**Kick-off: cabinet door mounting jig**

Kitchen fitters who work alone have to hold a door at the right height with one hand while they drive the hinge screws with the other. We want a small jig that clamps on the front edge of the cabinet's bottom panel and carries the open door while the hinges are fixed. The fitter only steadies the door.

What it must do:

- Fit bottom panels 10 to 30 mm thick.
- Carry doors 16 to 19 mm thick, standing open at right angles to the cabinet front, on either side of the jig. Allow 110 N of door weight.
- Hold the door's lower edge anywhere from 30 mm below the panel's underside to 8 mm above it.
- Let the fitter set any drop below the panel to 1 mm without a separate ruler.
- Let the fitter trim the height to 0.5 mm with the door in place, and stay where it is left.
- Work with fingers alone, at no more than 1 N m on any control.
- Leave finished panels and doors unscuffed.
- Weigh less than 400 g, since it lives in a tool pouch.
- Go assembled, at any setting, into our standard carton, 160 x 110 x 90 mm inside.
- Survive dusty and sometimes damp sites.

We plan on 10,000 a year. It sells as a cheap trade tool, so the works cost must stay under 8 euros, packed. Our works makes small metal hand tools. It has no marking laser, and we won't buy one for this job.

## Design

### What the door does to the clamp

The door stands beside the jig, so the support needs an arm on each side, and each arm must be longer than 19 mm. I take the 110 N near an arm's tip, 39.5 mm off centre.

The door also stands in front of the cabinet, while the clamp grips behind the panel's edge. With the clamp axis 13.5 mm inside the edge and the middle of the arm 34.7 mm outside it, the door tips the jig with 110 N x 48.2 mm = 5.3 N m. This sets the clamp force.

### Two screws

The clamp must cover 20 mm of panel thickness. A toggle would need resetting for each thickness. A spring that still gives several hundred newtons on a 10 mm panel takes more than that to open for a 30 mm one. A screw covers the range and holds its setting.

The support must move 38 mm under load. A slide with a locking knob is cheaper, but the fitter would hold the door's weight while trimming. An eccentric with 38 mm of throw has a 19 mm crank and needs 110 N x 19 mm = 2.1 N m, over twice the limit. A second screw wins.

Both are M8 x 1.25. The lead angle is 3.2 degrees, so they lock themselves, and 0.5 mm of height is 0.4 of a turn.

### An upright with the jaw in its section

The same volume of steel would weigh nearly three times as much as aluminium and break the 400 g limit. The frame is 6063-T6.

Extruding the upright along its height would give the slide's guide for nothing, but the lower jaw would become a separate, screwed-on piece. I extrude across the width instead, so upright and jaw are one section, sawn to 45 mm. The price is a guide channel milled into every body.

The jaw is 20 mm long and 5 mm thick. Its flat reaches 6 mm past the clamp axis, which resists tipping. With 800 N at its end, the root sees 800 x 19.5 / (45 x 5²/6) = 83 MPa. The 0.5 mm root radius raises that locally.

The channel is open at the top, because the bar's rails are wider than its mouth and must enter there. A separate top plate then closes it and carries both screws.

### The top plate is the highly loaded piece

The clamp pushes the plate up 13.5 mm in front of the upright, and the plate pries about its rear edge. The upright's flat top ends 7.5 mm behind the fixing screws and 35 mm behind the clamp, so the two screws share 800 x 35/7.5 = 3,730 N. Each M6 screw goes 12 mm into the body.

Bending peaks at the row of holes: 800 N x 27.5 mm = 22 N m, or about 110 MPa in the metal left at 8 mm thick. At 5 mm the stress would be more than 2.5 times as high and the plate would yield. The plate is therefore 8 mm thick there and tapers to 5 mm only at the nose.

### Clamping without scuffing

A turning screw tip would mark the panel. A loose pad of 1.2 mm steel sheet, 25.5 mm across, stops on the panel while the screw's shoulder turns on its crown. The screw's hollow spigot is flared inside the dome to retain the pad.

At 1 N m and a friction of 0.15, the thread and shoulder give about 800 N. With the load carried out to the jaw's end and the shoulder's edge, that resists (800 - 110) x 6 + 800 x 3.1 = 6.6 N m. About 660 N is enough for the 5.3 N m.

### Lifting without jamming

The lift screw hangs on the plate by its collar and cannot travel. A nut block on the bar climbs it. In front of the nut, two rails run in grooves with 0.2 mm of play.

The rails are 37 mm high, with 28.5 mm of straight flank. The sideways couple gives 4,345/28.5 = 152 N at each end, and the outward lean about 63 N. The four contacts total about 430 N, so the bar follows the screw down by the door's weight up to a friction of about 0.25. Beyond that, an E-clip under the plate lets the screw push it down.

Raising the door takes about 0.26 N m greased: 175 N with guide friction, times 1.5 mm of effective radius at thread and collar.

The bar is 89 mm long and leaves 22 mm of arm on each side. A 0.5 mm rubber strip protects the door. The strip's top is also the pointer for the scales on the body's sides.

### Making 10,000 a year under 8 euros

The cost aim decides the commonality. Both screws have the same head, so one mould makes both knobs. The screws are cold headed and thread rolled in C10C steel, then zinc plated. The ABS knobs are moulded over their heads.

Body, plate and bar are sawn from extrusions, machined and anodised. All the plate's holes are worked from one side. The body's scales are engraved after anodising, so the ticks show bright without a laser. The pad is pressed from strip and nickel plated, and the rubber is die cut.

Bought parts are two M6 x 20 countersunk screws with a locking patch and one E-clip.

### Order of assembly

1. Mould the knobs on the screws.
2. Grease the clamp screw, run it through the plate, fit the swivel pad and flare the spigot.
3. Grease the rails and feed the bar into the body from above.
4. Screw the plate down.
5. Grease the lift screw and wind it through the plate into the nut.
6. Push the E-clip on through the channel's open back.
7. Stick the rubber on the bar.

### Check against the brief

- **Panels 10 to 30 mm:** met; the jig grips 3.2 to 34.2 mm.
- **Doors 16 to 19 mm, either side:** met, with 22 mm arms.
- **110 N:** to be tested, with greased threads and with dry ones. By calculation it holds when greased and firmly tightened, but if the door bears on the bar's outer edge, the clamp needs about 800 N, which is all it gives at 1 N m. Dry, it starts at only 520 N, and the jig tips slightly. The screw can't back off, so the shoulder's edge and the jaw's end, 9.1 mm apart, pinch the panel harder until the force reaches 110 x 66.2 / 9.1 = 800 N. By calculation the door then droops but doesn't drop. To stop the tipping, the jaw must grow from 20 to about 28 mm: 520 N then resists (520 - 110) x 14 + 520 x 3.1 = 7.4 N m, against 110 x 60.2 = 6.6 N m at the bar's outer edge. Its thickness must be worked out again for that length.
- **Height:** met; the pad's top travels from 35 mm below the panel's underside to 10 mm above.
- **Drop set to 1 mm:** met; 1 mm ticks run from 0 to 30 mm. There are none above zero, where the fitter works from the panel's edge.
- **Trim to 0.5 mm and stay:** met while the clamp holds, but not with dry threads, when the tipping jig lets the door sink. The longer jaw must mend this too. Guide play lets the door droop about 0.4 mm, which the fitter winds out.
- **1 N m:** met for the lift, at 0.26 N m greased. The clamp, even greased, has nothing to spare with the door on the bar's outer edge. With dry threads the clamp gives only about 520 N at 1 N m, and the jig then depends on pinching the panel as it tips. That is a miss, which the longer jaw must mend.
- **No scuffing:** to be tested. The pad doesn't turn on the panel, but tipping loads the end of the bare jaw, which may dent soft panels. If it does, the jaw needs a protective pad, which isn't in the model yet.
- **Under 400 g:** met at about 355 g: 100 cm³ of aluminium is 270 g, and the rest about 85 g.
- **Carton:** met; 89 x 75 x 137 mm with the clamp fully open.
- **Dust and damp:** to be tested. The metal pieces we make are anodised or plated, but the ticks are cut through to bare aluminium, and the greased threads and guide have no seals.
- **Under 8 euros:** not costed; pieces, assembly and packing must be priced before release. Milling the channel is the item to watch.

Two more points stay open. The short jaw won't pull a drooping jig square, so it must be put on square; a longer jaw would ease this. The swivel pad may also yield slightly around its hole at the first hard clamping. The stress there has to be worked out, and the sheet made thicker if it yields.

design.py (build123d, millimetres) builds the pieces and their assembly, and ends with product, the parts list, where each made piece names the folder of its shop programs. Its other words: bodies: what moves as one, the first standing still; joins: how the copies of a body hold; joints: a tree, each at 0 in the pose drawn; stops: copies that meet at the end of a range; couples: gears, screws, belts and cables; order: each copy with the way it comes from, and how far; show: about six seconds of the product at work; set: formed after fitting; yearly: how many are made in a year; spec: the ratings, loads, sizes and flows of such a product.

FILE: design.py
"""Cabinet door mounting jig: clamps on a cabinet's bottom panel and lifts the door on a padded bar."""
from math import cos, radians, tan

from build123d import *


# Threads, ISO metric coarse
screw_d, screw_pitch, core_drill = 8, 1.25, 6.8
run_out, point = 1.5, 0.9  # where a rolled thread ends, and the chamfer that starts it
fixing_d, fixing_pitch, fixing_drill = 6, 1, 5

# Body
width, body_depth, body_height = 45, 22, 85
jaw_z, jaw_length, jaw_thick = 45.5, 20, 5
corner_r = 0.5  # corners of the extruded sections
wall, floor = 3, 3  # in front of and below the guide channel
channel_width, channel_r = 20, 5
groove_width, groove_depth, groove_r = 25, 4, 7.5  # T-slot for the bar's rails
fixing_tapped, fixing_drilled = 15, 18
scale_length, scale_step = 30, 5  # millimetres down from the jaw's face, on the sides
tick_depth = 0.2
tick_length = 5  # short ticks beside the bar

# Top plate
overhang, nose_thick, edge_break = 28, 5, 0.2
plate_thick, nose_length = 8, 14  # thicker behind its nose, for the clamp's thread and leverage
clamp_y, lift_y, fixing_x = -13.5, 14, 15.5
countersink_d = 12  # sinks a DIN 965 M6 head flush
lift_hole = 8.2  # bearing of the lift screw

# Support bar
bar_length, bar_depth, bar_height = 89, 25, 10
bar_pad_thick, bar_pad_inset = 0.5, 0.25
overtravel = 10  # of the pad above the jaw's face, for a reveal or a half overlay
guide_play, nut_gap, nut_height = 0.2, 0.5, 16  # the rails guide, the nut runs clear of the channel
web, rail_tip_r = 0.5, 1  # rise of the web between the rails, and radius of their upper corners

# Knob and the head of either screw, heights from the end of the collar
collar_d, collar_height = 10, 1.2  # part of the screw: it seats in the mould and seals it
hub_d, hub_height, hub_chamfer, hub_root_r = 14, 5, 0.6, 0.5
grip_d, grip_top, knob_height, knob_edge_r = 19.6, 12, 12.4, 0.5
ribs, rib_d, rib_circle, rib_top, rib_slope = 18, 2, 19.2, 10.2, 50
draft = 1
head_af, head_height, head_z = 13, 4, 6.2  # hexagon buried in the knob

# Clamp screw and swivel pad
clamp_length, neck_d, neck_length = 39, 6.2, 1.2
clamp_raised = 14
spigot_d, pad_hole, pad_float = 4.2, 4.5, 0.3
flare_d, flare_bore, flare_wall, drill_angle = 5.6, 3.2, 0.4, 118  # the spigot's hollow end
punch_angle = 90  # point of the punch that flares it
pad_d, pad_thick = 25.5, 1.2
crown_d, dome_r, foot_r, dome_angle = 6.4, 6.5, 1.7, 60  # underside of the pad

# Lift screw, which hangs on the plate by its collar
lift_length, end_play, clip_land = 88, 0.3, 1.2

# Standard parts
fixing_length, fixing_head_d, fixing_head_height = 20, 11, 3  # DIN 965 M6
cross_d, cross_width, cross_depth = 6.8, 1.2, 3.2  # cross recess H3
clip_bore, clip_d, clip_thick, clip_mouth, clip_groove = 6, 12, 0.7, 5.3, 0.75  # DIN 6799 6

# Places that follow
plate_top = body_height + plate_thick
stroke = jaw_z + overtravel - bar_height - bar_pad_thick
guide_top, nut_top = body_height - stroke, floor + nut_height
guide_front = wall + guide_play / 2
rail_width, rail_depth = groove_width - guide_play, groove_depth - guide_play
web_back = guide_front + rail_depth + web
nut_width = channel_width - 2 * nut_gap
bar_y = body_depth + guide_play
nut_back = bar_y - corner_r
clamp_z = plate_top + clamp_raised
clip_z = body_height - end_play - clip_thick
groove_z = body_height - end_play - clip_groove - plate_top  # on the lift screw
shank_length = clip_land - groove_z
spigot_length = pad_float + pad_thick - (pad_hole - spigot_d) / 2
punch_reach = flare_bore / 2 / tan(radians(punch_angle / 2))  # from the flare's root to the punch's point
pad_height = (dome_r + foot_r) * (1 - cos(radians(dome_angle))) + pad_thick
pad_z = clamp_z - clamp_length - pad_float - pad_height
fixing_places = [(-fixing_x, lift_y), (fixing_x, lift_y)]
ON_BASE = (Align.CENTER, Align.CENTER, Align.MIN)
HANGING = (Align.CENTER, Align.CENTER, Align.MAX)


def round_ended(across, bottom, top, radius):
    """Upright outline with its two lower corners rounded."""
    with BuildSketch() as outline:
        with Locations((0, (bottom + top) / 2)):
            Rectangle(across, top - bottom)
        fillet(outline.vertices().group_by(Axis.Y)[0], radius)
    return outline.sketch


def body_section():
    """The extruded section: upright and fixed jaw."""
    with BuildSketch() as section:
        Rectangle(body_depth, body_height, align=Align.MIN)
        with Locations((0, jaw_z)):
            Rectangle(jaw_length, jaw_thick, align=Align.MAX)
        fillet(section.vertices(), corner_r)
    return section.sketch


def make_body():
    with BuildPart() as body:
        with BuildSketch(Plane.YZ):
            add(body_section())
        extrude(amount=width / 2, both=True)
        # Guide channel and its grooves, open at the top
        with BuildSketch(Plane.XZ.offset(-wall)):
            add(round_ended(channel_width, floor, body_height, channel_r))
        extrude(amount=-body_depth, mode=Mode.SUBTRACT)
        with BuildSketch(Plane.XZ.offset(-wall)):
            add(round_ended(groove_width, floor, body_height, groove_r))
        extrude(amount=-groove_depth, mode=Mode.SUBTRACT)
        with Locations([(x, y, body_height) for x, y in fixing_places]):
            CounterBoreHole(fixing_drill / 2, fixing_d / 2, fixing_tapped, fixing_drilled)
        # A scale on each side; every fifth tick runs through to the front edge
        for length, step in ((body_depth, scale_step), (tick_length, 1)):
            with BuildSketch(Plane.XZ.offset(-body_depth)):
                with Locations([(x, jaw_z - mm) for x in (-width / 2, width / 2)
                                for mm in range(0, scale_length + 1, step)]):
                    RegularPolygon(tick_depth, 4)
            extrude(amount=length, mode=Mode.SUBTRACT)
    return body.part


def plate_section():
    """The extruded section: flat, with its underside bevelled toward the nose."""
    with BuildSketch() as section:
        Polygon((-overhang, plate_thick), (-overhang, plate_thick - nose_thick), (nose_length - overhang, 0),
                (body_depth, 0), (body_depth, plate_thick), align=None)
    return section.sketch


def make_top_plate():
    with BuildPart() as plate:
        with BuildSketch(Plane.YZ):
            add(plate_section())
        extrude(amount=width / 2, both=True)
        chamfer(plate.edges().group_by(Axis.Z)[-1], edge_break)
        with Locations((0, clamp_y, plate_thick)):
            CounterBoreHole(screw_d / 2, lift_hole / 2, run_out)  # lets the screw's collar seat
        with Locations((0, lift_y, plate_thick)):
            Hole(lift_hole / 2)
        with Locations([(x, y, plate_thick) for x, y in fixing_places]):
            CounterSinkHole(core_drill / 2, countersink_d / 2, counter_sink_angle=90)
    return plate.part


def make_support_bar():
    with BuildPart() as bar:
        with Locations((0, bar_y + bar_depth / 2)):
            Box(bar_length, bar_depth, bar_height, align=ON_BASE)
        long_edges = bar.edges().filter_by(Axis.X)
        fillet(long_edges.group_by(Axis.Z)[0] + long_edges.group_by(Axis.Y)[-1], corner_r)
        # Guide: a T whose head makes the two rails
        with BuildSketch(Plane.XZ.offset(-guide_front)) as rails:
            add(round_ended(rail_width, floor, guide_top, groove_r))
            fillet(rails.vertices().group_by(Axis.Y)[-1], rail_tip_r)
        extrude(amount=-rail_depth)
        with BuildSketch(Plane.XZ.offset(-guide_front)):
            add(round_ended(nut_width, floor, guide_top, channel_r))
        extrude(amount=guide_front - bar_y)
        # The T's stem steps down from the web to the nut, and from the nut to the bar
        with BuildSketch(Plane.YZ):
            with Locations((web_back, nut_top), (nut_back, bar_height)):
                RectangleRounded(bar_depth, guide_top, corner_r, align=Align.MIN)
        extrude(amount=rail_width / 2, both=True, mode=Mode.SUBTRACT)
        with Locations((0, lift_y, nut_top)):
            Hole(screw_d / 2)
    return bar.part


def make_bar_pad():
    with BuildPart() as pad:
        with BuildSketch():
            RectangleRounded(bar_length - 2 * bar_pad_inset, bar_depth - 2 * bar_pad_inset, corner_r)
        extrude(amount=bar_pad_thick)
    return pad.part


def screw_head():
    """Collar and hexagon, the same on both screws."""
    with BuildPart() as head:
        Cylinder(collar_d / 2, head_z, align=ON_BASE)
        with BuildSketch(Plane.XY.offset(head_z)):
            RegularPolygon(head_af / 2, 6, major_radius=False)
        extrude(amount=head_height)
    return head.part


def make_clamp_screw(flared=True):
    """The spigot's hollow end is flared inside the swivel pad; before that it is a plain tube."""
    root = -clamp_length - spigot_length
    with BuildPart() as flare:
        reach, lip = (flare_d - spigot_d) / 2, flare_wall * cos(radians(45))
        with BuildSketch(Plane.XZ):
            Polygon((flare_bore / 2, root), (flare_d / 2 - lip, root - reach - lip), (flare_d / 2, root - reach),
                    (spigot_d / 2, root), align=None)
        revolve()
    with BuildPart() as screw:
        Cylinder(screw_d / 2, clamp_length - neck_length, align=HANGING)
        chamfer(screw.edges().sort_by(Axis.Z)[0], point)
        Cylinder(neck_d / 2, clamp_length, align=HANGING)
        Cylinder(spigot_d / 2, -root, align=HANGING)
        add(screw_head())
        # Drilled past the root: the punch's point bottoms just as the flare is whole, which leaves the pad its float
        drill_point = flare_bore / 2 / tan(radians(drill_angle / 2))
        with Locations((0, 0, root + punch_reach - drill_point)):
            Cylinder(flare_bore / 2, punch_reach - drill_point, align=HANGING, mode=Mode.SUBTRACT)
            Cone(flare_bore / 2, 0, drill_point, align=ON_BASE, mode=Mode.SUBTRACT)
        if flared:
            add(flare.part)
        else:
            with BuildSketch(Plane.XY.offset(root)) as tube:
                Circle(spigot_d / 2)
                Circle(flare_bore / 2, mode=Mode.SUBTRACT)
            extrude(amount=-flare.part.volume / tube.sketch.area)
    return screw.part


def make_lift_screw():
    with BuildPart() as screw:
        Cylinder(screw_d / 2, lift_length, align=HANGING)
        chamfer(screw.edges().sort_by(Axis.Z)[0], point)
        add(screw_head())
        with BuildSketch(Plane.XY.offset(groove_z)):
            Circle(screw_d / 2)
            Circle(clip_bore / 2, mode=Mode.SUBTRACT)
        extrude(amount=clip_groove, mode=Mode.SUBTRACT)
    return screw.part


def make_knob():
    with BuildPart() as rib:
        with BuildSketch(Plane.XY.offset(hub_height)):
            Circle(rib_d / 2)
        extrude(amount=grip_top - knob_edge_r - hub_height, taper=draft)
        split(bisect_by=Plane(Location((rib_d / 2, 0, rib_top), (0, rib_slope, 0))), keep=Keep.BOTTOM)
    with BuildPart() as knob:
        # Grip, slightly crowned
        with BuildSketch(Plane.XY.offset(hub_height)):
            Circle(grip_d / 2)
        extrude(amount=grip_top - hub_height, taper=draft)
        top_r = knob.edges().sort_by(Axis.Z)[-1].radius
        with BuildSketch(Plane.XZ):
            with BuildLine():
                TangentArc((0, knob_height), (top_r, grip_top), tangent=(1, 0))
                Polyline((top_r, grip_top), (0, grip_top), (0, knob_height))
            make_face()
        revolve()
        fillet(knob.edges().filter_by_position(Axis.Z, grip_top, grip_top), knob_edge_r)
        # Hub
        with BuildSketch(Plane.XY.offset(hub_height)):
            Circle(hub_d / 2)
        extrude(amount=collar_height - hub_height, taper=draft)
        fillet(knob.edges().filter_by_position(Axis.Z, hub_height, hub_height).sort_by(SortBy.RADIUS)[0], hub_root_r)
        chamfer(knob.edges().sort_by(Axis.Z)[0], hub_chamfer)
        with PolarLocations(rib_circle / 2, ribs):
            add(rib.part)
        # Room of the screw that it is moulded over
        add(screw_head(), mode=Mode.SUBTRACT)
    return knob.part


def pad_form(lift, outer_d, base):
    """Solid from the height base up to the pad's underside (lift 0) or top side (lift pad_thick)."""
    crown_z = pad_height - pad_thick + lift
    with BuildPart() as form:
        with BuildSketch(Plane.XZ):
            with BuildLine():
                crown = Line((0, crown_z), (crown_d / 2, crown_z))
                dome = JernArc(crown @ 1, crown % 1, dome_r + lift, -dome_angle)
                foot = JernArc(dome @ 1, dome % 1, foot_r - lift, dome_angle)
                Polyline(foot @ 1, (outer_d / 2, lift), (outer_d / 2, base), (0, base), crown @ 0)
            make_face()
        revolve()
    return form.part


def make_swivel_pad():
    with BuildPart() as pad:
        add(pad_form(pad_thick, pad_d, -pad_thick))
        add(pad_form(0, pad_d, -pad_thick), mode=Mode.SUBTRACT)
        Hole(pad_hole / 2)
    return pad.part


def make_plate_screw():
    rim = fixing_head_height - (fixing_head_d - fixing_d) / 2
    with BuildPart() as screw:
        with BuildSketch(Plane.XZ):
            Polygon((0, 0), (0, -fixing_length), (fixing_d / 2, -fixing_length), (fixing_d / 2, -fixing_head_height),
                    (fixing_head_d / 2, -rim), (fixing_head_d / 2, 0), align=None)
        revolve()
        # Cross recess
        for plane in (Plane.XZ, Plane.YZ):
            with BuildSketch(plane):
                Polygon((-cross_d / 2, 0), (-cross_width, -cross_depth), (cross_width, -cross_depth),
                        (cross_d / 2, 0), align=None)
            extrude(amount=cross_width / 2, both=True, mode=Mode.SUBTRACT)
        with BuildSketch():
            RegularPolygon(cross_d / 3, 4)
        extrude(amount=-cross_depth, taper=10, mode=Mode.SUBTRACT)
    return screw.part


def make_e_clip():
    with BuildPart() as clip:
        with BuildSketch():
            Circle(clip_d / 2)
            Circle(clip_bore / 2, mode=Mode.SUBTRACT)
            Rectangle(clip_mouth, clip_d, align=(Align.CENTER, Align.MAX), mode=Mode.SUBTRACT)
        extrude(amount=clip_thick)
    return clip.part


if __name__ == "__main__":
    knob, plate_screw = make_knob(), make_plate_screw()
    assembly = Compound(children=[
        Location() * make_body(),  # Body-1
        Location((0, 0, body_height)) * make_top_plate(),  # Top plate-1
        *[Location((x, y, plate_top)) * plate_screw for x, y in fixing_places],  # Plate screw
        Location((0, clamp_y, clamp_z)) * make_clamp_screw(),  # Clamp screw-1
        Location((0, clamp_y, clamp_z)) * knob,  # Knob-1
        Location((0, clamp_y, pad_z)) * make_swivel_pad(),  # Swivel pad-1
        Location((0, lift_y, plate_top)) * make_lift_screw(),  # Lift screw-1
        Location((0, lift_y, plate_top)) * knob,  # Knob-2
        Location((0, lift_y, clip_z)) * make_e_clip(),  # E-clip-1
        Location() * make_support_bar(),  # Support bar-1
        Location((0, bar_y + bar_depth / 2, bar_height)) * make_bar_pad(),  # Bar pad-1
    ])

per_mm = 360 / screw_pitch  # degrees of a knob
clamp_shut, clamp_open = -clamp_raised, body_height - pad_z - pad_height
door_weight = 110  # on either arm
knob_torque, clamp_force = 1, 800  # the most that fingers give, in N m, and its thrust at a friction of 0.15
door_at = [bar_length / 2 - 5, bar_y + bar_depth / 2, bar_height]
UP, DOWN, BACK = [0, 0, 1], [0, 0, -1], [0, 1, 0]


def m8(male, y, start, end):
    return [{"male": male, "d": screw_d, "pitch": screw_pitch, "from": [0, y, start], "to": [0, y, end]}]


product = {
    "name": "Cabinet door mounting jig",
    "yearly": 10000,
    "pieces": {
        "Body": {"folder": "body", "material": "aluminium 6063-T6", "finish": "#1f559c anodised"},
        "Top plate": {"folder": "top_plate", "material": "aluminium 6063-T6", "finish": "#1f559c anodised",
                      "threads": m8(False, clamp_y, plate_thick - run_out, 0)},
        "Support bar": {"folder": "support_bar", "material": "aluminium 6063-T6", "finish": "#b53a2a anodised",
                        "threads": m8(False, lift_y, nut_top, floor)},
        "Bar pad": {"folder": "bar_pad", "material": "rubber EPDM", "finish": "black rubber"},
        "Clamp screw": {"folder": "clamp_screw", "material": "cold-heading steel C10C", "finish": "zinc steel",
                        "set": True, "threads": m8(True, 0, -run_out, neck_length - clamp_length)},
        "Lift screw": {"folder": "lift_screw", "material": "cold-heading steel C10C", "finish": "zinc steel",
                       "threads": m8(True, 0, -shank_length - run_out, -lift_length)},
        "Knob": {"folder": "knob", "material": "ABS", "finish": "#ee5433 plastic"},
        "Swivel pad": {"folder": "swivel_pad", "material": "steel DC01", "finish": "nickel"},
        "Plate screw": {"bought": "DIN 965 M6x20 countersunk screw, cross recess, with locking patch",
                        "material": "steel", "finish": "zinc steel", "grams": 4.5,
                        "threads": [{"male": True, "d": fixing_d, "pitch": fixing_pitch,
                                     "from": [0, 0, -fixing_head_height], "to": [0, 0, -fixing_length]}]},
        "E-clip": {"bought": "DIN6799 6"},
    },
    "bodies": {
        "frame": ["Body-1", "Top plate-1", "Plate screw-1", "Plate screw-2"],
        "clamp screw": ["Clamp screw-1", "Knob-1"],
        "swivel pad": ["Swivel pad-1"],
        "lift screw": ["Lift screw-1", "Knob-2", "E-clip-1"],
        "bar": ["Support bar-1", "Bar pad-1"],
    },
    "joins": [
        ["Knob-1", "Clamp screw-1", "overmould"],
        ["Knob-2", "Lift screw-1", "overmould"],
        ["Bar pad-1", "Support bar-1", "glue"],  # self-adhesive
    ],
    "joints": [
        # Both threads lock themselves and so keep their settings.
        {"name": "clamp", "type": "screw", "on": "frame", "moves": "clamp screw", "at": [0, clamp_y, plate_top],
         "axis": UP, "pitch": screw_pitch, "range": [clamp_shut * per_mm, clamp_open * per_mm]},
        # The pad also floats and rocks a few degrees on its spigot
        {"name": "swivel", "type": "hinge", "on": "clamp screw", "moves": "swivel pad",
         "at": [0, clamp_y, pad_z + pad_height], "axis": UP},
        {"name": "lift", "type": "hinge", "on": "frame", "moves": "lift screw", "at": [0, lift_y, plate_top],
         "axis": UP, "range": [-stroke * per_mm, 0]},
        {"name": "height", "type": "slide", "on": "frame", "moves": "bar", "at": [0, lift_y, floor],
         "axis": UP, "range": [0, stroke]},
    ],
    "couples": [{"follows": "height", "drive": "lift", "ratio": -1 / per_mm,
                 "between": ["Support bar-1", "Lift screw-1"]}],
    "stops": [
        {"joint": "clamp", "at": clamp_shut * per_mm, "between": ["Clamp screw-1", "Top plate-1"]},
        {"joint": "clamp", "at": clamp_open * per_mm, "between": ["Swivel pad-1", "Top plate-1"]},
        {"joint": "height", "at": 0, "between": ["Support bar-1", "Body-1"]},
        {"joint": "height", "at": stroke, "between": ["Support bar-1", "Top plate-1"]},
    ],
    "order": [  # grease: a film of lithium grease, brushed on at that step
        # The knobs are not pushed on: each is moulded round its screw's head
        {"group": "clamp knob", "steps": [{"put": ["Clamp screw-1"]}, {"put": ["Knob-1"], "from": UP, "travel": 15}]},
        {"group": "lift knob", "steps": [{"put": ["Lift screw-1"]}, {"put": ["Knob-2"], "from": UP, "travel": 15}]},
        {"group": "head", "steps": [
            {"put": ["Top plate-1"]},
            {"put": ["@clamp knob"], "from": UP, "travel": 35, "grease": "thread and spigot"},
            {"put": ["Swivel pad-1"], "from": DOWN, "travel": 10}]},
        {"put": ["Body-1"]},
        {"put": ["Support bar-1"], "from": UP, "travel": 95, "grease": "rails and grooves"},
        {"put": ["@head"], "from": UP, "travel": 35},
        {"put": ["Plate screw-1", "Plate screw-2"], "from": UP, "travel": 25},
        {"put": ["@lift knob"], "from": UP, "travel": 100, "grease": "thread, shank and collar"},
        {"put": ["E-clip-1"], "from": BACK, "travel": 20},
        {"put": ["Bar pad-1"], "path": [[0, 0, 5], [0, 30, 0]]},
    ],
    "show": [
        {"move": {"clamp": 14 * per_mm}, "seconds": 1.2},
        {"move": {"clamp": -7 * per_mm}, "seconds": 1.6},
        {"move": {"lift": -34 * per_mm}, "seconds": 2},
        {"move": {"lift": -16 * per_mm}, "seconds": 1.2},
    ],
    "spec": {
        "grams": 328,
        "work": [{"drive": "lift", "by": "finger", "out": "height", "travel": 30, "newtons": door_weight}],
        "loads": [{"on": "Support bar-1", "newtons": door_weight, "way": DOWN, "at": door_at},
                  {"on": "Swivel pad-1", "newtons": clamp_force, "way": UP, "at": [0, clamp_y, pad_z]},
                  # The door tips the jig, which moves the jaw's load out to its tip
                  {"on": "Body-1", "newtons": clamp_force, "way": DOWN, "at": [0, corner_r - jaw_length, jaw_z]},
                  {"joint": "clamp", "newton_metres": knob_torque},
                  {"joint": "lift", "newton_metres": knob_torque}],
    },
}
